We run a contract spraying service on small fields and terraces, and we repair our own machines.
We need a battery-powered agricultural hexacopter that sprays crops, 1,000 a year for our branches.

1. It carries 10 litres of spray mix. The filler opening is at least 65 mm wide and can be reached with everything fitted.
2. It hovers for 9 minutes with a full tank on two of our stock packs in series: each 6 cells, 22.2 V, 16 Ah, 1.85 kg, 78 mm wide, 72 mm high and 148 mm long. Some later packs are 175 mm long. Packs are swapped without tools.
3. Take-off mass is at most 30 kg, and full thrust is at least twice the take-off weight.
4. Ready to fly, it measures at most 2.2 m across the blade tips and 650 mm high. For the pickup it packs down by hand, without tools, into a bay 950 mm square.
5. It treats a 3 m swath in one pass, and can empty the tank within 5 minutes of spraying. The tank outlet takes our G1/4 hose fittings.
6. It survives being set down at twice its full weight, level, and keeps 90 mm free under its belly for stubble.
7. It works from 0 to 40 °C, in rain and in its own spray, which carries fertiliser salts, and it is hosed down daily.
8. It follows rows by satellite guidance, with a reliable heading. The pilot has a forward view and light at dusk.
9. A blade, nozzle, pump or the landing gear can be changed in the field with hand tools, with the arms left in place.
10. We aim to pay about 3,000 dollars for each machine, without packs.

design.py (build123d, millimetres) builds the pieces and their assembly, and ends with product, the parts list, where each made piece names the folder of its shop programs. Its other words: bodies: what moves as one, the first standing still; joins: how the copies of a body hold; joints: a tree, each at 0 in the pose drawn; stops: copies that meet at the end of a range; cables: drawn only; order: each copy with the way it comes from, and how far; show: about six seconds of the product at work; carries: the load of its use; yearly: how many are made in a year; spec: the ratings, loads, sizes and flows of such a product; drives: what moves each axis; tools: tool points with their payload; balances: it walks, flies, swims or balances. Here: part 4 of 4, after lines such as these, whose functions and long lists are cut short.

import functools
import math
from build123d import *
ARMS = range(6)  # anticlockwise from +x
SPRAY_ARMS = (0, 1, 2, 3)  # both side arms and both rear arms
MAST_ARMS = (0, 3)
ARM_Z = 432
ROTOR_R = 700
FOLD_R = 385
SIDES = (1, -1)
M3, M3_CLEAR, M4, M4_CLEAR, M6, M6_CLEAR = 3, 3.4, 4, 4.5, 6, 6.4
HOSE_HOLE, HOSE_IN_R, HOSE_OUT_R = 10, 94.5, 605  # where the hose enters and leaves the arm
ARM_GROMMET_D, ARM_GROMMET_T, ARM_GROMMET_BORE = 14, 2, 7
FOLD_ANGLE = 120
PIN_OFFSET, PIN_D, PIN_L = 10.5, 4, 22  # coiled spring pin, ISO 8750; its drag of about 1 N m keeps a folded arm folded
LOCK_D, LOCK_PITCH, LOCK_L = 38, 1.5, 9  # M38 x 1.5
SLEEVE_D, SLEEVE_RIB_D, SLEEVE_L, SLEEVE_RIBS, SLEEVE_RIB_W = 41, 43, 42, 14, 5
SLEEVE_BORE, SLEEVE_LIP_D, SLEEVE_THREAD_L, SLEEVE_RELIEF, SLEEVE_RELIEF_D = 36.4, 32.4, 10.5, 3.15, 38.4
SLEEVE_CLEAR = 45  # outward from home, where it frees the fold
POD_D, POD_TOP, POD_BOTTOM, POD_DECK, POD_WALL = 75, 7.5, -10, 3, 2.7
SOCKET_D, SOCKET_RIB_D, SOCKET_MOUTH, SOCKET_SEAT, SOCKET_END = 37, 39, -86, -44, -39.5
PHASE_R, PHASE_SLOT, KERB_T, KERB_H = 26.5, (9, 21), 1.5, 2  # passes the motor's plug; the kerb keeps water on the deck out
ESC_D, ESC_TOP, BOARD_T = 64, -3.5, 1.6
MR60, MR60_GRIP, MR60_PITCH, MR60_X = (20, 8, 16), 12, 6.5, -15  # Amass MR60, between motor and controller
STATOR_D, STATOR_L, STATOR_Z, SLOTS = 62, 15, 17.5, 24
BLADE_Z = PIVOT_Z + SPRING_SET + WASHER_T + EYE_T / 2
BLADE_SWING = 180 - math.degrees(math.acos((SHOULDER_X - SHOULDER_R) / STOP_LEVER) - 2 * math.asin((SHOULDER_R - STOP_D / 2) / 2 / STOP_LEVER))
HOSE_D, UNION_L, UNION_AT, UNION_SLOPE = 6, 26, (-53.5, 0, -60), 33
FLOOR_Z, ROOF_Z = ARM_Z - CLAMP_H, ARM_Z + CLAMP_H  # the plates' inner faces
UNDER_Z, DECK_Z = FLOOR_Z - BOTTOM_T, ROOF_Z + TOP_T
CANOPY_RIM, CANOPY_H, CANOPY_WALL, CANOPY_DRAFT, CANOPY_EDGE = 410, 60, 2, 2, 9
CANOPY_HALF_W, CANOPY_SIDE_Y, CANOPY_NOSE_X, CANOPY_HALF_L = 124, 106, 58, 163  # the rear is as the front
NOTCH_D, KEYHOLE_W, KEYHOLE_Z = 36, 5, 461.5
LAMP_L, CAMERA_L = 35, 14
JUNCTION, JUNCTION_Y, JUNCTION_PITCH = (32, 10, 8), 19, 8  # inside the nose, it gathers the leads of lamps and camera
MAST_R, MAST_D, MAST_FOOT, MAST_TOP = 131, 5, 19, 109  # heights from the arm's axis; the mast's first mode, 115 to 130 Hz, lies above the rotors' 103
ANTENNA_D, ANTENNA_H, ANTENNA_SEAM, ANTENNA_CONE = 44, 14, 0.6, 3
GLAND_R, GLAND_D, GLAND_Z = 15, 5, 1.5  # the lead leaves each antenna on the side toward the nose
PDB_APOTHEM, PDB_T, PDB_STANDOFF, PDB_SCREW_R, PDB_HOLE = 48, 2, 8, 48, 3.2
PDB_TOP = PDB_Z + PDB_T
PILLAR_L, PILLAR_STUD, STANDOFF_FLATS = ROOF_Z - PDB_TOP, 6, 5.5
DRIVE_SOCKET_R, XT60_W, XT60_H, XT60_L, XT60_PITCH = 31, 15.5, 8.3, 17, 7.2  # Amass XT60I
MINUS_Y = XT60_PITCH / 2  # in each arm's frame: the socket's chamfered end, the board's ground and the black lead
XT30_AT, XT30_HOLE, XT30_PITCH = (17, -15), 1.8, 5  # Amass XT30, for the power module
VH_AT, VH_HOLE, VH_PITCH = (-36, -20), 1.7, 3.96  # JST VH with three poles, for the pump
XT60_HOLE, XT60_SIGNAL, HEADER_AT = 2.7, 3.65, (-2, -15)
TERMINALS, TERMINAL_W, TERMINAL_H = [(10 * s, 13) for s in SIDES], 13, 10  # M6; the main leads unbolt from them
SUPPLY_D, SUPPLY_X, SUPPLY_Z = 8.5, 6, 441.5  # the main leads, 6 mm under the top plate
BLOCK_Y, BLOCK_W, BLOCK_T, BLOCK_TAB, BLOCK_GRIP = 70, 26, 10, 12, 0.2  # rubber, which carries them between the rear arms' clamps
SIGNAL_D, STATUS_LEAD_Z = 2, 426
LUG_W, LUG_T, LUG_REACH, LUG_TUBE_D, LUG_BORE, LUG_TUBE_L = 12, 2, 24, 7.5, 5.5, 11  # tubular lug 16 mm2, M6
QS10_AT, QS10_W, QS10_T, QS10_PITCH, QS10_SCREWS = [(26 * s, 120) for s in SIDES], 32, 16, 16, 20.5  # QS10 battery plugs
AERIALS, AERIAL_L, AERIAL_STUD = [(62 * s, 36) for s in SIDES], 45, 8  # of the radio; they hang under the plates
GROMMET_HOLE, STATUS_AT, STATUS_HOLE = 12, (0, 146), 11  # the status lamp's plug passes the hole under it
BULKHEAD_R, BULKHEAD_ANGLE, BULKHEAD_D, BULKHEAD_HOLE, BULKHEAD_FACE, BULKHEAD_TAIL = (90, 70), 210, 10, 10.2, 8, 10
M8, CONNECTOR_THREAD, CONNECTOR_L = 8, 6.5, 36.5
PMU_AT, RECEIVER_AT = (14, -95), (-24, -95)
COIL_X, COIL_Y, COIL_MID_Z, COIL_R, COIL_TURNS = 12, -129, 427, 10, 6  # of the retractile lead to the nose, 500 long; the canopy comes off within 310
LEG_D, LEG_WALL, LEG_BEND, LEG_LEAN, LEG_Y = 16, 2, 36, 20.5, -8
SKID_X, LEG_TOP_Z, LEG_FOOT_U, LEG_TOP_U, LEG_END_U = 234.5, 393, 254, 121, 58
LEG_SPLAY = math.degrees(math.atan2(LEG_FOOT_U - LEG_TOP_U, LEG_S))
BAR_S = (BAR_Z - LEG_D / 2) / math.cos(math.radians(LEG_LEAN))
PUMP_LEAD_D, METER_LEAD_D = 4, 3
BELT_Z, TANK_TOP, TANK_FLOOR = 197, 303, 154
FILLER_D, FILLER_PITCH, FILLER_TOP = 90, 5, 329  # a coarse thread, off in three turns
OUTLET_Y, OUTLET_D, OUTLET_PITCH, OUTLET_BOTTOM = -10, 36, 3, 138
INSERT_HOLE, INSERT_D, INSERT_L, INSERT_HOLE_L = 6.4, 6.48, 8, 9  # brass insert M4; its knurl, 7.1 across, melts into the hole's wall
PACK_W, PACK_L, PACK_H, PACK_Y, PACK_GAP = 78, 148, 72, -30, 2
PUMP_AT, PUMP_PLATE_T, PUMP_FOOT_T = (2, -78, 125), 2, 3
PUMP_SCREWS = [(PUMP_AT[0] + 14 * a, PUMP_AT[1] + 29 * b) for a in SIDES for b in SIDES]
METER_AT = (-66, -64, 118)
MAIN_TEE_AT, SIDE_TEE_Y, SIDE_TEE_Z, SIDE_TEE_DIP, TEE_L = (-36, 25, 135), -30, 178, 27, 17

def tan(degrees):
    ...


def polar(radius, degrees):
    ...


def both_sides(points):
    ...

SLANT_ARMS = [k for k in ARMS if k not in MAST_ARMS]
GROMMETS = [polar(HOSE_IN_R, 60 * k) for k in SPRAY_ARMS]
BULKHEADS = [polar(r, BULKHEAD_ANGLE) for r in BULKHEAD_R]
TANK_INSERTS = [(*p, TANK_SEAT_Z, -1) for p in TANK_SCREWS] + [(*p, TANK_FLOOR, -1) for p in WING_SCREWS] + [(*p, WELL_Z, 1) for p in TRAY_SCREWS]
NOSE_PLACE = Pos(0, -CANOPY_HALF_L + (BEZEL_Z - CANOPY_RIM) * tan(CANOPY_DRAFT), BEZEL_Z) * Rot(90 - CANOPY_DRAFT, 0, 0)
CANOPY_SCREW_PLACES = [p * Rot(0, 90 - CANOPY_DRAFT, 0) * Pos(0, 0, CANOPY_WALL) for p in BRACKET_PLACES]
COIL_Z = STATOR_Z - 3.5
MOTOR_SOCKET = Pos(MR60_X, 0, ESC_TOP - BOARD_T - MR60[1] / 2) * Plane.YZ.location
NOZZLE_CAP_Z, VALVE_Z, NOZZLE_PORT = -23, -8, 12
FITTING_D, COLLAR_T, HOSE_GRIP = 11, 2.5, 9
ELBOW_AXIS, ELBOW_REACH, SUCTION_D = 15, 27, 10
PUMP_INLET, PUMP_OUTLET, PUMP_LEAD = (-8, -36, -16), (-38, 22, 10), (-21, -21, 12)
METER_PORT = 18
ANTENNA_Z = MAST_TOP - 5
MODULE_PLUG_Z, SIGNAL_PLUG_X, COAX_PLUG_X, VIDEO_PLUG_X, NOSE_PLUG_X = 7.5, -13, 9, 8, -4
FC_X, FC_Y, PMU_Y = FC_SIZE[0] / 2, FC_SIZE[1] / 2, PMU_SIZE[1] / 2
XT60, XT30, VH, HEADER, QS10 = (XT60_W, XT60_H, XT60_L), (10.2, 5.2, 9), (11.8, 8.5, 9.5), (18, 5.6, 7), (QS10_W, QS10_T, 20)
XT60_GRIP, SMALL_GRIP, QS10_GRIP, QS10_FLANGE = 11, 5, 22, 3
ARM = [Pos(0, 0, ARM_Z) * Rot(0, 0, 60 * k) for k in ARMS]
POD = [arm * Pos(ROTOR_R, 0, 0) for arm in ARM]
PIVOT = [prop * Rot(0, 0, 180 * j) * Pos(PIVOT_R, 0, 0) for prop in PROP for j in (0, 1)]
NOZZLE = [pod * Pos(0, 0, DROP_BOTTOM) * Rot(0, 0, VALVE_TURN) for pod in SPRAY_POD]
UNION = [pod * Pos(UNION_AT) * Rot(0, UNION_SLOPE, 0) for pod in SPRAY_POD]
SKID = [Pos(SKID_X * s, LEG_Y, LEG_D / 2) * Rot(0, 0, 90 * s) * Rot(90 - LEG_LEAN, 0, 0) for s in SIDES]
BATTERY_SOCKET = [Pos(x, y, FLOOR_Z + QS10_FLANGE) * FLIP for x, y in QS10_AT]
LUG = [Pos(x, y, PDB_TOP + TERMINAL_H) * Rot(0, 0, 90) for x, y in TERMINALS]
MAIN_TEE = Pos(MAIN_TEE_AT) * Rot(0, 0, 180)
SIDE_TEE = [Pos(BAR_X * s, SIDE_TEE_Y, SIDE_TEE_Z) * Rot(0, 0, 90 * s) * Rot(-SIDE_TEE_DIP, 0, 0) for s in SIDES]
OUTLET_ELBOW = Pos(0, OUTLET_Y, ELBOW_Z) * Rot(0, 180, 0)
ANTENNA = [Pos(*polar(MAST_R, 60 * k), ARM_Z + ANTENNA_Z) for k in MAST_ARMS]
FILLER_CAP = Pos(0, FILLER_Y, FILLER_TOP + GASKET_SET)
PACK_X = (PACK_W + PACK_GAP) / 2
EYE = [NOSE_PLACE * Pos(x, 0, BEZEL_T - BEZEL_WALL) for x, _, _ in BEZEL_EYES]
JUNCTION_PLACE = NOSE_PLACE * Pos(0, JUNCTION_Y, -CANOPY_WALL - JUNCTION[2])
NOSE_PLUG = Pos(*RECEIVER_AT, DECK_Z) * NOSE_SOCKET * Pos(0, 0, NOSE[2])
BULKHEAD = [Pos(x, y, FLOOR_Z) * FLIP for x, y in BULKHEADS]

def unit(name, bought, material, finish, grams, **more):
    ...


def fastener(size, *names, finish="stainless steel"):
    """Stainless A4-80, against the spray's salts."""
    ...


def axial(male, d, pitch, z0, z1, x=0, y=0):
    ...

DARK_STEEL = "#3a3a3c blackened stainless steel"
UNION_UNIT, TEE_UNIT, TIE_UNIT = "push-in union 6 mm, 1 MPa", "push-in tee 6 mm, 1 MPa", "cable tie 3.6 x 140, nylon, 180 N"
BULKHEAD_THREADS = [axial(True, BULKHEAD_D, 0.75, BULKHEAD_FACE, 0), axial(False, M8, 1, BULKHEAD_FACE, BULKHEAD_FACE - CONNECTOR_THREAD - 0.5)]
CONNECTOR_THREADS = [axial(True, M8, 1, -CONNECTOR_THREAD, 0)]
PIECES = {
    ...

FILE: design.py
    **unit("Power module", "power module with fuse, 44.4 V in, 5 V 3 A and 12 V 2 A out", "aluminium", "dark grey paint", 41),
    **unit("Receiver", "radio receiver with video link, 2.4 GHz, 5 V 2 W, with a 12 V socket for camera and lamps", "ABS", "black plastic", 20),
    **unit("Nose plug", "latching cable plug, four poles, 2 A", "nylon", "white plastic", 0.5),
    **unit("Nose junction", "potted cable junction, one lead in and three out, 12 V 2 A, self-adhesive", "nylon", "black plastic", 3),
    **unit("Aerial", "stub antenna 2.4 GHz, sealed, M6 stud, with coaxial lead", "TPE", "black plastic", 7, threads=[axial(True, M6, 1, 0, AERIAL_STUD)]),
    **unit("Status lamp", "LED status lamp 5 V 0.5 W", "PC", "white plastic", 6),
    **unit("Drive socket", "XT60I board socket, angled, 60 A, with signal pin", "nylon", "yellow plastic", 5), **unit("Drive plug", "XT60I cable plug, 60 A, with signal pin", "nylon", "yellow plastic", 5),
    **unit("Small socket", "XT30 board socket, two poles, 15 A", "nylon", "yellow plastic", 1), **unit("Small plug", "XT30 cable plug, two poles, 15 A", "nylon", "yellow plastic", 1),
    **unit("Pump socket", "JST VH board socket, three poles, 10 A", "nylon", "white plastic", 1), **unit("Pump plug", "JST VH cable plug, three poles, 10 A", "nylon", "white plastic", 1),
    **unit("Pump bulkhead", "M8 panel socket, three poles, 60 V 3 A, IP67, fitted from inside", "brass", "nickel", 5, threads=BULKHEAD_THREADS),
    **unit("Meter bulkhead", "M8 panel socket, four poles, 30 V 3 A, IP67, fitted from inside", "brass", "nickel", 5, threads=BULKHEAD_THREADS),
    **unit("Bulkhead nut", "panel nut M10 x 0.75, 12 across flats", "brass", "nickel", 1, threads=[axial(False, BULKHEAD_D, 0.75, 0, 2.5)]),
    **unit("Pump connector", "M8 screw-locking cable plug, three poles, 60 V 3 A, IP67", "nylon", "black plastic", 9, threads=CONNECTOR_THREADS),
    **unit("Meter connector", "M8 screw-locking cable plug, four poles, 30 V 3 A, IP67", "nylon", "black plastic", 9, threads=CONNECTOR_THREADS),
    **unit("Board terminal", "high-current board terminal M6, 13 x 13, 25 pins, 250 A, 400 A for 10 s", "brass", "tin", 13, threads=[axial(False, M6, 1, TERMINAL_H, 2)]),
    **unit("Lug", "ring terminal 16 mm2, M6, its barrel in heat-shrink sleeve", "copper", "tin", 6),
    **unit("Signal socket", "keyed board socket, 8 pins, 2 mm pitch", "nylon", "white plastic", 0.6), **unit("Signal plug", "keyed cable plug, 8 pins, 2 mm pitch", "nylon", "white plastic", 0.6),
    **unit("Battery socket", "QS10 panel socket, 180 A, 400 A for 10 s", "nylon", "black plastic", 30, threads=[axial(False, M3, 0.5, QS10_FLANGE, 0, x=QS10_SCREWS * s) for s in SIDES]),
    **unit("Battery plug", "QS10 anti-spark cable plug, 180 A, 400 A for 10 s", "nylon", "black plastic", 30),
    **unit("Grommet", "push-in grommet, 8 mm bore, for a 12 mm hole in 3 mm plate", "rubber", "black rubber", 0.7),
    **unit("Arm grommet", "push-in grommet, 7 mm bore, for a 10 mm hole in a 1.5 mm wall", "rubber", "black rubber", 0.5),
    **unit("Hose tie", TIE_UNIT, "pa66", "black plastic", 0.5, flexible=True), **unit("Lead tie", TIE_UNIT, "pa66", "black plastic", 0.6, flexible=True),
    **unit("Bar tie", TIE_UNIT, "pa66", "black plastic", 0.5, flexible=True),
    **unit("Pack pad", "self-adhesive anti-slip rubber pad 148 x 78 x 1", "rubber", "black rubber", 13),
    **unit("Standoff", "hexagon standoff M3 x 8, female-female, 5.5 across flats, brass", "brass", "brass", 1.41, threads=[axial(False, M3, 0.5, z, PDB_STANDOFF / 2) for z in (0, PDB_STANDOFF)]),
    **unit("Pillar", "male-female hexagon standoff M3 x 30 + 6, 5.5 across flats, brass", "brass", "brass", 6.68, threads=[axial(True, M3, 0.5, -0.75, -PILLAR_STUD), axial(False, M3, 0.5, PILLAR_L, PILLAR_L - PILLAR_STUD)]),
    **unit("Tray spacer", "spacer sleeve 12 x 4.2 x 3, nylon", "nylon", "black plastic", 0.34),
    **unit("Tray washer", "heavy washer DIN 7349 M4, 12 x 1.6, stainless A4", "stainless steel 316", "stainless steel", 1.26),
    **unit("Tank insert", "brass heat-set insert M4 x 8, knurl 7.1, for a 6.4 hole", "brass", "brass", 1.5, threads=[axial(False, M4, 0.7, 0, -INSERT_L)]),
    # Every screw that runs in metal and has no locknut goes in with medium threadlocker, which is no piece
    **fastener("ISO7380 M3x6", "Deck screw", "Standoff screw", "Socket screw"),
    **fastener("ISO7380 M3x8", "Canopy screw", "Motor screw", "Controller screw", "Adapter screw", "Meter screw"), **fastener("ISO7380 M3x8", "Mast screw", finish=DARK_STEEL),
    **fastener("ISO7380 M3x10", "Bracket screw", "Cover screw"), **fastener("ISO7380 M3x10", "Yoke screw", finish=DARK_STEEL),
    **fastener("ISO7380 M4x10", "Pump screw", "Pump bracket screw"), **fastener("CLINCH M4", "Pump nut"),
    **fastener("ISO7380 M4x14", "Tray screw"), **fastener("ISO7380 M4x16", "Tank screw"), **fastener("ISO7380 M4x30", "Pivot screw", finish=DARK_STEEL),
    **fastener("ISO7380 M6x8", "Lug screw"), **fastener("ISO4035 M6", "Aerial nut"),
    **fastener("ISO4762 M3x12", "Cap screw", finish=DARK_STEEL), **fastener("ISO4762 M3x14", "Ear bolt", "Mast pinch screw", finish=DARK_STEEL), **fastener("ISO4762 M3x50", "Clamp bolt"),
    **fastener("ISO4762 M4x8", "Leg screw"), **fastener("ISO4762 M4x14", "Pinch screw", finish=DARK_STEEL), **fastener("ISO4762 M4x30", "Leg bolt", finish=DARK_STEEL),
    **fastener("ISO7089 M3", "Ear washer"), **fastener("ISO7089 M4", "Tank washer", "Pump bracket washer"),
    **fastener("ISO10511 M3", "Clamp nut", "Ear nut"), **fastener("ISO10511 M4", "Leg nut"), **fastener("TAPPING 2.2x6.5", "Bezel screw"),
}


def one(name, k=0):
    return f"{name}-{k + 1}"


def some(name, count, k=0):
    """The k-th set of count copies."""
    return [one(name, count * k + j) for j in range(count)]


def each(k, *names):
    return [one(name, k) for name in names]


def blade(k, j):
    return one("CW blade" if k % 2 else "CCW blade", k // 2 * 2 + j)


def arm_grommets(k):
    return [one("Arm grommet", k + j * len(SPRAY_ARMS)) for j in (0, 1)]


def arm_seal_of(k):
    return one("Side seal", MAST_ARMS.index(k)) if k in MAST_ARMS else one("Slant seal", SLANT_ARMS.index(k))


def point(place, *p):
    return [round(v, 3) for v in (place * Pos(*p)).position]


def way(place, *d):
    return [round(v, 5) for v in ((place * Pos(*d)).position - place.position).normalized()]


HERE = Pos()
SLEEVE_TURN = 360 * SLEEVE_THREAD_L / LOCK_PITCH
ABOVE, BELOW = [0, 0, 1], [0, 0, -1]
BODIES, JOINTS, STOPS_MET, JOINS, DRIVES = {"frame": ["Bottom plate-1"]}, [], [], [], []
for k in ARMS:
    n, outward = k + 1, way(ARM[k], 1, 0, 0)
    arm, rotor = f"arm {n}", f"rotor {n}"
    stop, stop_r = ("Arm grommet", HOSE_OUT_R - ARM_GROMMET_D / 2) if k in SPRAY_ARMS else ("Pod", ROTOR_R + SOCKET_MOUTH)
    travel = stop_r - FOLD_R - SLEEVE_L / 2
    BODIES[arm] = each(k, "Outer hinge", "Outer cross pin", "Outer tube", "Pod", "Pod cap", "Speed controller", "Motor plug", "Pod cover", "Motor base", "Stator") + some("Gap pad", 2, k) + some("Bearing outer ring", 2, k)
    BODIES[arm] += [c for name in ("Cap screw", "Controller screw", "Cover screw", "Motor screw") for c in some(name, 4, k)]
    BODIES[f"sleeve {n}"] = each(k, "Lock sleeve", "Sleeve ring")
    BODIES[rotor] = each(k, "Motor shaft", "Circlip", "Bell", "Magnet ring", "Yoke", "Bridge") + some("Yoke screw", 4, k) + [c for name in ("Bearing inner ring", "Pivot bush", "Pivot screw", "Drag spring", "Lower washer", "Upper washer") for c in some(name, 2, k)]
    JOINTS += [
        {"name": f"fold {n}", "type": "hinge", "on": "frame", "moves": arm, "at": point(ARM[k], FOLD_R, PIN_OFFSET, 0), "axis": ABOVE, "range": [0, FOLD_ANGLE], "after": {f"lock {n}.slide": SLEEVE_CLEAR, f"blade {n}a": 90, f"blade {n}b": -90}, "holds_by": each(k, "Hinge pin", "Outer hinge")},
        {"name": f"lock {n}", "type": "turn-slide", "on": arm, "moves": f"sleeve {n}", "at": point(ARM[k], FOLD_R, 0, 0), "axis": outward, "range": {"slide": [0, travel], "turn": [0, SLEEVE_TURN]}, "holds_by": each(k, "Sleeve ring", "Outer tube")},
        {"name": rotor, "type": "hinge", "on": arm, "moves": rotor, "at": point(POD[k], 0, 0, STATOR_Z), "axis": BELOW if k % 2 else ABOVE},
    ]
    STOPS_MET += [{"joint": f"fold {n}", "at": at, "between": each(k, "Inner hinge", "Outer hinge")} for at in (0, FOLD_ANGLE)]
    STOPS_MET += [{"joint": f"lock {n}.slide", "at": at, "between": each(k, "Lock sleeve", other)} for at, other in ((0, "Outer hinge"), (travel, stop))]
    DRIVES.append({"joint": rotor, "by": each(k, "Stator", "Magnet ring"), "rated": 1.5, "peak": 3, "speed": 6200 * 6})
    for j, letter in enumerate("ab"):
        name = f"blade {n}{letter}"  # folded by hand against its drag, and flung straight when the rotor turns
        BODIES[name] = [blade(k, j)]
        JOINTS.append({"name": name, "type": "hinge", "on": rotor, "moves": name, "at": point(PIVOT[2 * k + j], 0, 0, BLADE_Z), "axis": ABOVE, "range": [-BLADE_SWING, BLADE_SWING], "holds_by": [one("Lower washer", 2 * k + j), blade(k, j)]})
        STOPS_MET += [{"joint": name, "at": BLADE_SWING * s, "between": [blade(k, j), one("Yoke", k)]} for s in SIDES]
        JOINS += [[one("Bearing outer ring", 2 * k + j), one("Motor base", k), "press"], [one("Bearing inner ring", 2 * k + j), one("Motor shaft", k), "press"]]
    JOINS += [[*each(k, a, b), how] for a, b, how in (
        ("Inner hinge", "Inner tube", "glue"), ("Outer hinge", "Outer tube", "glue"), ("Hinge pin", "Inner hinge", "press"),
        ("Inner cross pin", "Inner hinge", "press"), ("Outer cross pin", "Outer hinge", "press"), ("Pod", "Outer tube", "clamp"), ("Pod cap", "Outer tube", "clamp"),
        ("Stator", "Motor base", "glue"), ("Magnet ring", "Bell", "glue"), ("Motor shaft", "Bell", "press"), ("Circlip", "Motor shaft", "snap"), ("Drive plug", "Drive socket", "press"), ("Motor plug", "Speed controller", "press"))]
    JOINS += [[one("Drive socket", k), "Distribution board-1", "solder"], [arm_seal_of(k), one("Inner tube", k), "press"]]
    JOINS += [[one("Root pin", k), "Bottom plate-1", "press"], *[[name, one("Speed controller", k), "glue"] for name in some("Gap pad", 2, k)]]
for k in SPRAY_ARMS:
    BODIES[f"arm {k + 1}"] += each(k, "Arm grommet", "Drop adapter", "Drop tube", "Nozzle body", "Nozzle cap", "Union") + some("Adapter screw", 2, k) + some("Union collar", 2, k)
    JOINS += [[*each(k, "Drop tube", "Drop adapter"), "glue"], [*each(k, "Nozzle body", "Drop tube"), "clamp"]]
    JOINS += [[name, one(tube, k), "snap"] for name, tube in zip(arm_grommets(k), ("Outer tube", "Inner tube"))]
for j in (0, 1):
    JOINS += [[*each(j, a, b), how] for a, b, how in (("Crossbar", "Skid", "weld"), ("Battery plug", "Battery socket", "press"))]
    # Antenna, mast and clamp are bonded in a jig, which turns the compass toward the nose
    JOINS += [[*each(j, "Antenna", "Mast"), "glue"], [*each(j, "Mast", "Mast clamp"), "glue"], [one("Mast clamp", j), one("Inner tube", MAST_ARMS[j]), "clamp"]]
    JOINS += [[one("Board terminal", j), "Distribution board-1", "solder"], [one("Lamp", j), "Bezel-1", "glue"], [one("Pack pad", j), "Battery tray-1", "glue"], [one("Strap", j), "Battery tray-1", "tie"]]
    JOINS += [[socket, one("Skid", j), "clamp"] for socket in some("Leg socket", 2, j)]
    JOINS += [[one("Strap", j), pack, "tie"] for pack in some("Battery pack", 2)]  # the straps close by hook and loop
# Controller, module, receiver and status lamp sit on self-adhesive foam pads, which aren't drawn
JOINS += [[*each(0, a, b), "glue"] for a, b in (("Flight controller", "Avionics deck"), ("Power module", "Top plate"), ("Receiver", "Top plate"), ("Status lamp", "Bottom plate"))]
JOINS += [[name, "Tank-1", "press"] for name in some("Tank insert", len(TANK_INSERTS))]  # knurled, and melted in with a hot tip
JOINS += [[name, "Pump bracket-1", "press"] for name in some("Pump nut", len(PUMP_SCREWS))]  # clinched after anodising
JOINS += [[name, "Tank-1", "weld"] for name in each(0, "Filler neck", "Outlet neck")]  # spin-welded
TIES = ["Hose tie-1", "Hose tie-2", "Lead tie-1", "Hose tie-3"]
JOINS += [[name, one("Skid", k // 2), "tie"] for k, name in enumerate(TIES)] + [[*each(j, "Bar tie", "Crossbar"), "tie"] for j in (0, 1)]
JOINS += [[name, "Bottom plate-1", "snap"] for name in some("Grommet", len(GROMMETS))]
for kind in ("Signal", "Small", "Pump"):
    JOINS += [[f"{kind} socket-1", "Distribution board-1", "solder"], [f"{kind} plug-1", f"{kind} socket-1", "press"]]
JOINS += [["Nose junction-1", "Canopy-1", "glue"], ["Nose plug-1", "Receiver-1", "press"], ["Lead block-1", "Bottom plate-1", "press"]]
JOINS += [["Camera-1", "Bezel-1", "glue"], ["Rim seal-1", "Bottom plate-1", "glue"], ["Breather-1", "Filler cap-1", "snap"], ["Filler gasket-1", "Filler cap-1", "press"], ["Strainer-1", "Outlet neck-1", "press"]]
BODIES["pump shaft"], BODIES["filler cap"] = ["Pump rotor-1"], each(0, "Filler cap", "Filler gasket", "Breather")
JOINTS += [
    {"name": "pump", "type": "hinge", "on": "frame", "moves": "pump shaft", "at": list(PUMP_AT), "axis": [1, 0, 0]},
    {"name": "filler", "type": "screw", "on": "frame", "moves": "filler cap", "at": point(FILLER_CAP, 0, 0, 0), "axis": ABOVE, "pitch": FILLER_PITCH, "range": [0, 1080], "comes_out": True},
]
DRIVES.append({"joint": "pump", "by": ["Pump-1", "Pump rotor-1"], "rated": 0.19, "peak": 0.45, "speed": 3000 * 6})


# ---- Order of assembly


def put(copies, side=None, travel=30):
    return {"put": [copies] if isinstance(copies, str) else list(copies), **({"from": side, "travel": travel} if side else {})}


def group(name, *steps):
    return {"group": name, "steps": list(steps)}


def fitting(name, k, ports):
    return put([one(name, k), *some(f"{name} collar", ports, k)], BELOW, 250)


def arm_steps(k):
    n, out, back, aside = k + 1, way(ARM[k], 1, 0, 0), way(ARM[k], -1, 0, 0), way(ARM[k], 0, 1, 0)
    lower_bearing, upper_bearing = [put(each(2 * k + j, "Bearing outer ring", "Bearing inner ring"), side, 15) for j, side in enumerate((BELOW, ABOVE))]
    nozzle = [put(one("Drop adapter", k), BELOW), put(some("Adapter screw", 2, k), ABOVE, 20)] if k in SPRAY_ARMS else []
    return [
        group(f"bell {n}", put(one("Bell", k)), put(one("Magnet ring", k), BELOW, 35), put(one("Motor shaft", k), ABOVE, 50)),
        # A tube anvil backs the upper bearing's inner ring through the empty lower seat while the shaft goes in.
        # The lower bearing follows under a punch that bears on both rings, with the base held by its four threads and the shaft's collar backed.
        group(f"motor {n}", put(one("Motor base", k)), upper_bearing, put(one("Stator", k), ABOVE), put(f"@bell {n}", ABOVE, 45), lower_bearing, put(one("Circlip", k), BELOW, 10)),
        *([group(f"cover {n}", put(one("Pod cover", k)), *nozzle)] if nozzle else []),
        group(f"controller {n}", put(one("Speed controller", k)), put(some("Gap pad", 2, k), ABOVE, 10)),
        group(f"drive {n}", put(one("Pod", k)), put(f"@motor {n}", ABOVE, 20), put(some("Motor screw", 4, k), BELOW), put(f"@controller {n}", BELOW), put(some("Controller screw", 4, k), BELOW),
              {"put": [one("Motor plug", k)], "path": [[*polar(8, 60 * k), 0], [0, 0, -20]]},
              put(f"@cover {n}" if nozzle else one("Pod cover", k), BELOW, 20), put(some("Cover screw", 4, k), BELOW, 80)),
        group(f"lock {n}", put(one("Lock sleeve", k)), put(one("Sleeve ring", k), out, 15)),
        group(f"outer {n}", put(one("Outer tube", k)), put(f"@lock {n}", back, 15)),  # over the lead-in, before the tube is bonded
        group(f"arm {n}",
              put(one("Inner hinge", k)), put(one("Outer hinge", k), out, 15), put(one("Hinge pin", k), ABOVE),
              put(one("Inner tube", k), back, 45), put(one("Inner cross pin", k), aside, 10),
              put(f"@outer {n}", out, 80), put(one("Outer cross pin", k), aside, 10),
              *([put(one("Mast clamp", k // 3), back, 85), put(one("Mast screw", k // 3), aside, 15), put(one("Mast pinch screw", k // 3), ABOVE, 20)] if k in MAST_ARMS else []),
              put(arm_seal_of(k), back, 110), *([put(arm_grommets(k), BELOW, 15)] if nozzle else []),
              put(f"@drive {n}", BELOW, 90), put(one("Pod cap", k), ABOVE), put(some("Cap screw", 4, k), ABOVE, 20)),
    ]


def skid_steps(j):
    sockets = [put(one("Leg socket", 2 * j + i), [0, -s, 0], 40) for i, s in enumerate(SIDES)]
    return group(f"skid {j + 1}", put(one("Skid", j)), put(one("Crossbar", j), way(SKID[j], 0, -1, 0), 60), *sockets,
                 put(some("Leg bolt", 2, j) + some("Pinch screw", 2, j), [SIDES[j], 0, 0], 40), put(some("Leg nut", 2, j), [-SIDES[j], 0, 0], 15))


NOSE_OUT, NOSE_IN = way(NOSE_PLACE, 0, 0, 1), way(NOSE_PLACE, 0, 0, -1)
ORDER = [
    put("Tank-1"), put("Filler neck-1", ABOVE, 10), put("Outlet neck-1", BELOW, 10), put(some("Tank insert", 8), BELOW, 60), put(some("Tank insert", 4, 2), ABOVE, 60),
    group("outlet", put("Outlet cap-1"), put("Outlet gasket-1", ABOVE), put("Outlet elbow-1", BELOW)), put("Strainer-1", BELOW, 45), put("@outlet", BELOW),
    group("meter", put("Pump bracket-1"), put(some("Pump nut", 4), ABOVE, 10), put("Flow meter-1", BELOW), put(some("Meter screw", 2), ABOVE)),
    put("@meter", BELOW, 60), put(some("Pump bracket washer", 4), BELOW, 60), put(some("Pump bracket screw", 4), BELOW, 60),
    put(["Pump-1", "Pump rotor-1"], BELOW, 60), put(some("Pump screw", 4), BELOW, 60),
    put(some("Tray spacer", 4), ABOVE, 60), put("Battery tray-1", ABOVE, 60), put(some("Tray washer", 4), ABOVE, 60), put(some("Tray screw", 4), ABOVE, 60), put(some("Pack pad", 2), ABOVE, 60),
    put(some("Tank clamp", 4), BELOW, 60),
    *[step for j, s in enumerate(SIDES) for step in (skid_steps(j), {"put": [f"@skid {j + 1}"], "path": [[0, 0, -9], [150 * s, 0, 0]]})],
    put(some("Tank clamp", 4, 1), BELOW, 60), put(some("Tank washer", 4), BELOW, 60), put(some("Tank screw", 4), BELOW, 60),
    put(some("Ear washer", 4), ABOVE, 20), put(some("Ear bolt", 4), ABOVE, 20), put(some("Ear washer", 4, 1), BELOW, 15), put(some("Ear nut", 4), BELOW, 15),
    *[fitting("Tee", j, 3) for j in range(3)],
    group("board", put("Distribution board-1"), put(some("Drive socket", 6) + some("Board terminal", 2) + each(0, "Small socket", "Pump socket", "Signal socket"), ABOVE)),
    *[step for k in ARMS for step in arm_steps(k)],
    group("airframe", put("Bottom plate-1"), put(some("Root pin", 6), BELOW, 15), {"put": ["Rim seal-1"], "in_place": "wound"},
          put(some("Grommet", len(GROMMETS)), ABOVE, 15), put(some("Edge bracket", 4), ABOVE), put(some("Bracket screw", 8), BELOW),
          put(some("Battery socket", 2), ABOVE), put(some("Socket screw", 4), BELOW), put("Status lamp-1", BELOW),
          put(some("Aerial", 2), BELOW, 15), put(some("Aerial nut", 2), ABOVE, 15),
          put(each(0, "Pump bulkhead", "Meter bulkhead"), ABOVE, 15), put(some("Bulkhead nut", 2), BELOW, 10), put("Lead block-1", ABOVE, 10),
          put(some("Standoff", 3), ABOVE), put(some("Standoff screw", 3), BELOW),
          put(some("Root clamp", 12), ABOVE), *[put(f"@arm {k + 1}", ABOVE, 60) for k in ARMS], put(some("Root clamp", 12, 1), ABOVE),
          put("Top plate-1", ABOVE), put(some("Clamp bolt", 24), ABOVE, 60), put(some("Clamp nut", 24), BELOW, 10)),
    put("@airframe", ABOVE, 60), put(some("Leg screw", 16), ABOVE, 60), put(each(0, "Pump connector", "Meter connector"), BELOW, 10),
    put(some("Drop tube", 4), BELOW, 40), put(some("Nozzle body", 4), BELOW, 25), put(some("Nozzle cap", 4), BELOW, 15), *[fitting("Union", k, 2) for k in SPRAY_ARMS],
    # Board, deck, canopy and all that follows go into the finished airframe, and so come out of it
    put("@board", ABOVE, 60), put(some("Pillar", 3), ABOVE, 45),
    *[{"put": [one("Drive plug", k)], "path": [[*polar(7.5, 60 * k), 0], [0, 0, 10], [*polar(-10, 60 * k), 0], [0, 0, 40]]} for k in ARMS],
    put(each(0, "Small plug", "Pump plug", "Signal plug"), ABOVE), put("Terminal guard-1", ABOVE), put(some("Lug", 2), ABOVE), put(some("Lug screw", 2), ABOVE),
    put("Avionics deck-1", ABOVE), put(some("Deck screw", 3), ABOVE), put(each(0, "Flight controller", "Power module", "Receiver"), ABOVE),
    put(some("Mast", 2), ABOVE), put(some("Antenna", 2), ABOVE),
    {"put": TIES + some("Bar tie", 2), "in_place": "tied"},
    group("bezel", put("Bezel-1"), put(["Camera-1", *some("Lamp", 2)], NOSE_IN, 20)),
    group("canopy", put("Canopy-1"), put("@bezel", NOSE_OUT, LAMP_L), put(some("Bezel screw", 2), NOSE_IN, 15), put("Nose junction-1", NOSE_IN, 15)),
    put("Nose plug-1", [0, -1, 0], 10),  # in the open, while the canopy lies behind the hub on its coiled lead
    {"put": ["@canopy"], "path": [[0, 0, CANOPY_H + 3], [0, 2 * CANOPY_HALF_L, 0]]}, *[put(one("Canopy screw", j), way(place, 0, 0, 1), 15) for j, place in enumerate(CANOPY_SCREW_PLACES)],
    put(some("Yoke", 6), ABOVE), put(some("Yoke screw", 24), ABOVE), put(some("Pivot bush", 12), ABOVE), put(some("Drag spring", 12), ABOVE), put(some("Lower washer", 12), ABOVE),
    put(some("CCW blade", 6) + some("CW blade", 6), ABOVE), put(some("Upper washer", 12), ABOVE), put(some("Bridge", 6), ABOVE), put(some("Pivot screw", 12), ABOVE, 40),
    group("filler", put("Filler cap-1"), put("Filler gasket-1", BELOW), put("Breather-1", ABOVE)), put("@filler", ABOVE, 25),
    {"put": some("Battery pack", 2), "path": [[0, 0, 5], [0, 320, 0]]}, {"put": some("Strap", 2), "in_place": "tied"}, put(some("Battery plug", 2), BELOW, 15),
]


# ---- Leads and hoses


def on(place, *points, body="frame"):
    return [(body, (place * Pos(*p)).position) for p in points]


def cable(d, finish, corners, bend=3.2):
    """From corner to corner, each rounded to bend diameters."""
    runs = [b - a for (_, a), (_, b) in zip(corners, corners[1:])]
    through = [(*corners[0], runs[0])]
    for (body, corner), before, after in zip(corners[1:], runs, runs[1:]):
        lead = bend * d * tan(before.get_angle(after) / 2)
        lead = min(max(lead, 0.3 * min(before.length, after.length, 10 * d)), before.length, after.length)
        through += [(body, corner - before.normalized() * lead, before), (body, corner + after.normalized() * lead, after)]
    through.append((*corners[-1], runs[-1]))
    through = [b for a, b in zip([None, *through], through) if not a or (b[1] - a[1]).length > 0.5]
    return {"d": d, "finish": finish, "through": [[body, [round(v, 2) for v in at], [round(v, 4) for v in run.normalized()]] for body, at, run in through]}


def up_leg(j, end, beside, low, high, first_depth=12.5):
    """Inside the crossbar and up the front (end -1) or rear (1) leg of skid j, from low to high in its plane; beside: from the leg's surface toward the middle."""
    inset = (LEG_D / 2 + beside) / math.cos(math.radians(LEG_SPLAY))
    depths = [(low, first_depth), (BAR_S + 20, 12.5), (BAR_S + 55, 0), (325, 0), (high, 12.5)]
    return on(SKID[j], *[(end * SIDES[j] * (LEG_FOOT_U - s * tan(LEG_SPLAY) - inset), s, -depth) for s, depth in depths])


# Leads and hose lie in a loose twist on each side of the fold, which pays out the 40 mm that folding takes
# Through both hinge halves they run in a sleeve of nylon braid, which isn't drawn
TWIST_R, INNER_TWIST, OUTER_TWIST = 12.5, (150, 312, 90, 9), (455, 565, 180, 3)  # from, to, the hose's angle at the start, quarter turns


def through_arm(k, lag, at_fold):
    """lag: degrees round the tube from the hose. At the fold all pass on the side away from the hinge pin."""
    inner, outer = ([(a + (b - a) * q / quarters, *polar(TWIST_R, start + lag + 90 * q)) for q in range(quarters + 1)] for a, b, start, quarters in (INNER_TWIST, OUTER_TWIST))
    return on(ARM[k], *inner, (FOLD_R - 45, *at_fold)) + on(ARM[k], (FOLD_R + 42, *at_fold), *outer, body=f"arm {k + 1}")


RED, DARK, CLEAR = "red rubber", "black rubber", "#f0f0f0 plastic"
POWER_D, PHASE_D, COAX_D, COAX_Z = 5.2, 4, 1.4, 466
PLUG_END, PLUG_Z = DRIVE_SOCKET_R + XT60_L + XT60_GRIP, PDB_TOP + XT60_H / 2 - ARM_Z
LOOP_Z, MODULE_Z, UNDER_HUB_Z = 446, DECK_Z + MODULE_PLUG_Z, 372
BESIDE_MAST = MAST_R - (MAST_D + SIGNAL_D) / 2 - 0.2
UNION_END, TEE_END = UNION_L / 2 - HOSE_GRIP, TEE_L - HOSE_GRIP
UNION_SLIP = (ROTOR_R + UNION_AT[0] - HOSE_OUT_R) / math.cos(math.radians(UNION_SLOPE))
# Each drive's leads: at the plug, past the hose's way in, round the tube, at the fold, past the hose's way out, on the controller
DRIVE_LEADS = [
    (POWER_D, DARK, (MINUS_Y, 0), (6, -5), -70, (-5.2, 6.2), (6, 4.3), 3.5),
    (POWER_D, RED, (-MINUS_Y, 0), (-6, -5), 70, (-5.2, -6.2), (-6, 4.3), -3.5),
    (SIGNAL_D, "white rubber", (0, -2.6), (6.8, -10.3), 180, (-2.8, 0), (-7, -6), -8.2),
]
CABLES = []
for k in ARMS:
    arm = f"arm {k + 1}"
    for d, finish, plug, way_in, lag, at_fold, way_out, pad in DRIVE_LEADS:
        inner = on(ARM[k], (PLUG_END, plug[0], PLUG_Z + plug[1]), (PLUG_END + 5, plug[0], PLUG_Z + plug[1]), (HOSE_IN_R - 8, *way_in), (HOSE_IN_R + 15, *way_in))
        outer = on(ARM[k], (HOSE_OUT_R - 12, *way_out), (HOSE_OUT_R + 10, *way_out), body=arm)
        CABLES.append(cable(d, finish, inner + through_arm(k, lag, at_fold) + outer + on(POD[k], (SOCKET_SEAT - 6, pad, ESC_TOP + d / 2), (2 - ESC_D / 2, pad, ESC_TOP + d / 2), body=arm)))
    for y in (-MR60_PITCH, 0, MR60_PITCH):
        CABLES.append(cable(PHASE_D, DARK, on(POD[k], (PHASE_R, y, COIL_Z), (PHASE_R, y, MOTOR_SOCKET.position.Z), body=arm) + on(POD[k] * MOTOR_SOCKET, (y, 0, MR60[2] + MR60_GRIP), body=arm)))

for k in SPRAY_ARMS:  # side arms are fed up the front legs, rear arms up the rear legs
    arm, j, end = f"arm {k + 1}", k // 2, -1 if k in MAST_ARMS else 1
    rise = on(SIDE_TEE[j], (end * SIDES[j] * TEE_END, 0, 0), (end * SIDES[j] * 100, 0, 0)) + up_leg(j, end, HOSE_D / 2, 184, 391)
    inner, outer = on(ARM[k], (HOSE_IN_R, 0, UNDER_HUB_Z - ARM_Z), (HOSE_IN_R, 0, 3.5)), on(ARM[k], (HOSE_OUT_R, 0, 3.5), body=arm)
    CABLES.append(cable(HOSE_D, CLEAR, rise + inner + through_arm(k, 0, (-7.8, 0)) + outer + on(UNION[k], (-UNION_SLIP, 0, 0), (-UNION_END, 0, 0), body=arm)))
    CABLES.append(cable(HOSE_D, CLEAR, on(UNION[k], (UNION_END, 0, 0), (-UNION_AT[0] / math.cos(math.radians(UNION_SLOPE)), 0, 0), body=arm) + on(NOZZLE[k], (0, 0, NOZZLE_PORT - HOSE_GRIP), body=arm)))
for j, s in enumerate(SIDES):
    CABLES.append(cable(HOSE_D, CLEAR, on(MAIN_TEE, (-s * TEE_END, 0, 0)) + on(HERE, (85 * s, *MAIN_TEE_AT[1:])) + on(SIDE_TEE[j], (0, 72, 0), (0, TEE_END, 0))))
    # Each pack to its plug; behind the sockets, the outer poles are linked and the inner poles feed the board
    for pole in SIDES:
        x, (plug_x, plug_y) = pole * QS10_PITCH / 2, QS10_AT[j]
        CABLES.append(cable(SUPPLY_D, RED if pole > 0 else DARK, on(HERE, (PACK_X * s + x, PACK_Y + PACK_L / 2 - 1.2, 318), (plug_x + x, plug_y, 318)) + on(BATTERY_SOCKET[j], (x, 0, QS10[2] + QS10_GRIP)), 4))
    x, y = QS10_AT[j][0] - s * QS10_PITCH / 2, QS10_AT[j][1]
    between_clamps = on(HERE, (x, y, FLOOR_Z + QS10_FLANGE), (x, y, SUPPLY_Z), (SUPPLY_X * s, BLOCK_Y + 13, SUPPLY_Z), (SUPPLY_X * s, BLOCK_Y - 12, SUPPLY_Z))
    CABLES.append(cable(SUPPLY_D, DARK if s > 0 else RED, between_clamps + on(LUG[j], (LUG_REACH + 7, 0, LUG_TUBE_D / 2), (LUG_REACH, 0, LUG_TUBE_D / 2)), 3.1))
    from_gland = on(ANTENNA[j], (0, -GLAND_R, GLAND_Z), (0, -GLAND_R, -10))
    CABLES.append(cable(SIGNAL_D, DARK, from_gland + on(ARM[MAST_ARMS[j]], (BESIDE_MAST, 0, 66), (BESIDE_MAST, 0, KEYHOLE_Z - ARM_Z), (FC_X + 3, 0, MODULE_Z - ARM_Z))))
    (x, y), plug_x = AERIALS[j], RECEIVER_AT[0] + COAX_PLUG_X * s
    CABLES.append(cable(COAX_D, DARK, on(HERE, (x, y, UNDER_Z + AERIAL_STUD), (x, y, 428), (53 * s, 31, 444), (53 * s, 31, COAX_Z), (53 * s, -54, COAX_Z), (plug_x, -54, COAX_Z), (plug_x, -67, MODULE_Z), (plug_x, RECEIVER_AT[1] + PMU_Y + 3, MODULE_Z))))
LINK_X, LINK_Y, PMU_FRONT = QS10_AT[0][0] + QS10_PITCH / 2, QS10_AT[0][1], PMU_AT[1] - PMU_Y - 3
INTO_CONNECTOR = [(0, 0, BULKHEAD_FACE + CONNECTOR_L + 13), (0, 0, BULKHEAD_FACE + CONNECTOR_L)]
FROM_CAMERA = [(0, 0, -CAMERA_L), (0, 0, -CAMERA_L - 9)]
FROM_LAMP = [(0, 0, -LAMP_L), (0, 0, -LAMP_L - 7), (0, JUNCTION_Y, -LAMP_L - 7)]  # up behind the last fin


def nose_lead():
    """From its plug down into the coil, which lies across the craft between the lamps, and up to the junction."""
    start, end, port, quarters = -COIL_X, COIL_X, JUNCTION_PITCH / 2, 4 * COIL_TURNS + 1
    square = [(COIL_Y + COIL_R * a, COIL_MID_Z + COIL_R * b) for a, b in ((-1, -1), (1, -1), (1, 1), (-1, 1))]
    coil = [(start + (end - start) * q / quarters, *square[q % 4]) for q in range(quarters + 1)]
    down, up = (start, COIL_Y - COIL_R, MODULE_Z), (end, COIL_Y + COIL_R, JUNCTION_PLACE.position.Z)
    return on(NOSE_PLUG, (0, 0, SMALL_GRIP)) + on(HERE, (NOSE_PLUG.position.X, COIL_Y, MODULE_Z), down, *coil, up) + on(JUNCTION_PLACE, (port, 0, -7), (port, 0, 0))


CABLES += [
    cable(SUPPLY_D, RED, on(HERE, *both_sides([(LINK_X, LINK_Y, FLOOR_Z + QS10_FLANGE), (LINK_X, LINK_Y, SUPPLY_Z)])), 3.1),
    cable(SUCTION_D, CLEAR, on(OUTLET_ELBOW, (ELBOW_REACH, 0, ELBOW_AXIS), (-METER_AT[0], 0, ELBOW_AXIS)) + on(Pos(METER_AT), (0, METER_PORT, 0))),
    cable(SUCTION_D, CLEAR, on(Pos(METER_AT), (0, -METER_PORT, 0), (0, PUMP_AT[1] + PUMP_INLET[1] - METER_AT[1], -6)) + on(Pos(PUMP_AT), PUMP_INLET)),
    cable(HOSE_D, CLEAR, on(Pos(PUMP_AT), PUMP_OUTLET) + on(MAIN_TEE, (0, TEE_END, 0))),
    cable(PUMP_LEAD_D, DARK, on(Pos(PUMP_AT), PUMP_LEAD, (-70, *PUMP_LEAD[1:])) + up_leg(1, -1, HOSE_D + PUMP_LEAD_D / 2, 178, 382, 21) + on(BULKHEAD[0], *INTO_CONNECTOR)),
    cable(3, DARK, on(BULKHEAD[0], (0, 0, -BULKHEAD_TAIL)) + on(HERE, (*BULKHEADS[0], LOOP_Z + 0.5), (*VH_AT, LOOP_Z + 0.5), (*VH_AT, PDB_TOP + VH[2] + SMALL_GRIP))),
    cable(METER_LEAD_D, DARK, on(Pos(METER_AT), (-13, 0, -3), (-26, -8, -10), (-52, -60, 25)) + up_leg(1, -1, HOSE_D + PUMP_LEAD_D + METER_LEAD_D / 2, 186, 374, 24) + on(BULKHEAD[1], *INTO_CONNECTOR)),
    cable(METER_LEAD_D, DARK, on(BULKHEAD[1], (0, 0, -BULKHEAD_TAIL)) + on(HERE, (*BULKHEADS[1], 428), (-53, -13, MODULE_Z), (-FC_X - 3, -13, MODULE_Z))),
    cable(3, RED, on(Pos(XT30_AT[0], 0, 0), (0, XT30_AT[1], PDB_TOP + XT30[2] + SMALL_GRIP), (0, XT30_AT[1], LOOP_Z), (0, -36, LOOP_Z), (0, -48, MODULE_Z), (0, PMU_AT[1] + PMU_Y + 3, MODULE_Z))),
    cable(3, "white rubber", on(HERE, (*HEADER_AT, PDB_TOP + HEADER[2] + SMALL_GRIP), (*HEADER_AT, LOOP_Z - 2.5), (SIGNAL_PLUG_X, -44, LOOP_Z - 2.5), (SIGNAL_PLUG_X, -44, MODULE_Z), (SIGNAL_PLUG_X, -FC_Y - 3, MODULE_Z)), 3),
    *[cable(3, DARK, on(HERE, (x, PMU_AT[1] + PMU_Y + 3, MODULE_Z), (x, -FC_Y - 3, MODULE_Z))) for x in (PMU_AT[0] + 14, RECEIVER_AT[0])],
    cable(SIGNAL_D, RED, on(HERE, *[(x, PMU_FRONT - out, MODULE_Z) for x, outs in ((PMU_AT[0] - VIDEO_PLUG_X, (0, 7)), (RECEIVER_AT[0] + VIDEO_PLUG_X, (7, 0))) for out in outs])),
    cable(3, DARK, nose_lead()),
    *[cable(SIGNAL_D, DARK, on(place, *tail) + on(JUNCTION_PLACE, (JUNCTION_PITCH * x, 0, -7), (JUNCTION_PITCH * x, 0, 0))) for place, tail, x in zip(EYE, (FROM_LAMP, FROM_CAMERA, FROM_LAMP), (-1.5, -0.5, 1.5))],
    cable(SIGNAL_D, DARK, on(HERE, (*STATUS_AT, UNDER_Z), (*STATUS_AT, STATUS_LEAD_Z), (0, 45, STATUS_LEAD_Z), (0, 45, MODULE_Z), (0, FC_Y + 3, MODULE_Z))),
]

FULL_THRUST = 118
TANK_HEAD = 0.02  # bar; the tank breathes through its cap, and the pump sucks from it
FLY = {**{f"rotor {k + 1}": 2880 for k in ARMS}, "pump": 2160}
STOW_BLADES = {f"blade {k + 1}{letter}": 90 * s for k in ARMS for letter, s in zip("ab", SIDES)}
product = {
    "name": "Six-rotor crop sprayer, 10 litres",
    "yearly": 1000,
    "pieces": PIECES,
    "bodies": BODIES,
    "joins": JOINS,
    "joints": JOINTS,
    "stops": STOPS_MET,
    "drives": DRIVES,
    "tools": [{"on": "Tank-1", "at": [0, -20, 225], "payload_kg": 10}],
    "carries": [{"on": ["Tank-1"], "newtons": 100}],
    "balances": True,
    # 44.4 V: 82 A in hover, and 322 A for some seconds with all six drives at their limit. Two 6S packs in series (240 A, 480 A for 10 s),
    #   by 6 AWG leads, QS10 plugs (180 A, 400 A for 10 s) and bolted lugs to the distribution board (180 A; 10 s at 322 A warm it by 20 K).
    #   The main leads lie in the rubber lead block, and end in the terminal guard. Everywhere red is plus, and a plug's chamfered end is minus.
    #   Either plug isolates the craft; there is no stop button, and the pilot disarms by radio.
    #   The drives' path has no fuse, which would drop the craft: the packs' protection boards guard it, and each controller limits its own current.
    #   Each drive (13 A in hover, 53 A peak): an XT60I and two 10 AWG leads from the board to the 80 A controller in the pod; an MR60 and three 12 AWG leads to the motor.
    #   Pump (2.5 A, controller built in): 3 A fuse on the board, JST VH, a three-core lead through an M8 connector. Power module (1 A): 3 A fuse, XT30, one two-core lead.
    # 12 V 2 A from the power module: to the receiver's nose socket, and by one coiled four-core lead to the junction in the canopy, for both lamps and the camera.
    # 5 V 3 A from the power module: flight controller, and from its sockets receiver, both antennas, status lamp and, through an M8 connector, flow meter.
    # Signals: seven pulse outputs of the flight controller go by one lead to the board, and from there with each drive's and the pump's lead.
    #   The camera's video goes by the coiled lead to the receiver, which has a coaxial lead to each aerial. The motors have no encoder and no brake.
    # Liquid: strainer, outlet elbow, flow meter, pump, main tee, a tee on each side, a hose up each leg and through its arm, union, nozzle with its strainer.
    #   The four tips pass 2.6 l/min at 0.35 MPa; above that pressure the pump's bypass returns the rest to its inlet.
    "cables": CABLES,
    "order": ORDER,
    "show": [
        {"light": True, "seconds": 0.3},
        {"move": FLY, "seconds": 2.7, "steady": True},
        {"move": STOW_BLADES, "seconds": 0.7},
        {"move": {f"lock {k + 1}.{part}": to for k in ARMS for part, to in (("turn", SLEEVE_TURN), ("slide", SLEEVE_THREAD_L))}, "seconds": 0.7},
        {"move": {f"lock {k + 1}.slide": SLEEVE_CLEAR for k in ARMS}, "seconds": 0.3},
        {"move": {f"fold {k + 1}": FOLD_ANGLE for k in ARMS}, "seconds": 1.5},
    ],
    "spec": {
        "grams": 16600,
        "size": [None, None, ARM_Z + ANTENNA_Z + ANTENNA_H],
        "volts": 44.4, "watts": 3500, "run_hours": 0.15,
        "mates": [["Outlet cap-1", "G1/4"]],
        "loads": [{"on": one("Pod", k), "newtons": FULL_THRUST, "way": ABOVE, "at": point(POD[k], 0, 0, POD_TOP)} for k in (0, 1)] + [{"in": "Tank-1", "bar": TANK_HEAD}],
        "flows": [
            {"of": "water", "bar": TANK_HEAD, "in": [0, OUTLET_Y, TANK_FLOOR], "out": point(OUTLET_ELBOW, ELBOW_REACH - 2, 0, ELBOW_AXIS), "bore": 6},
        ],
    },
}
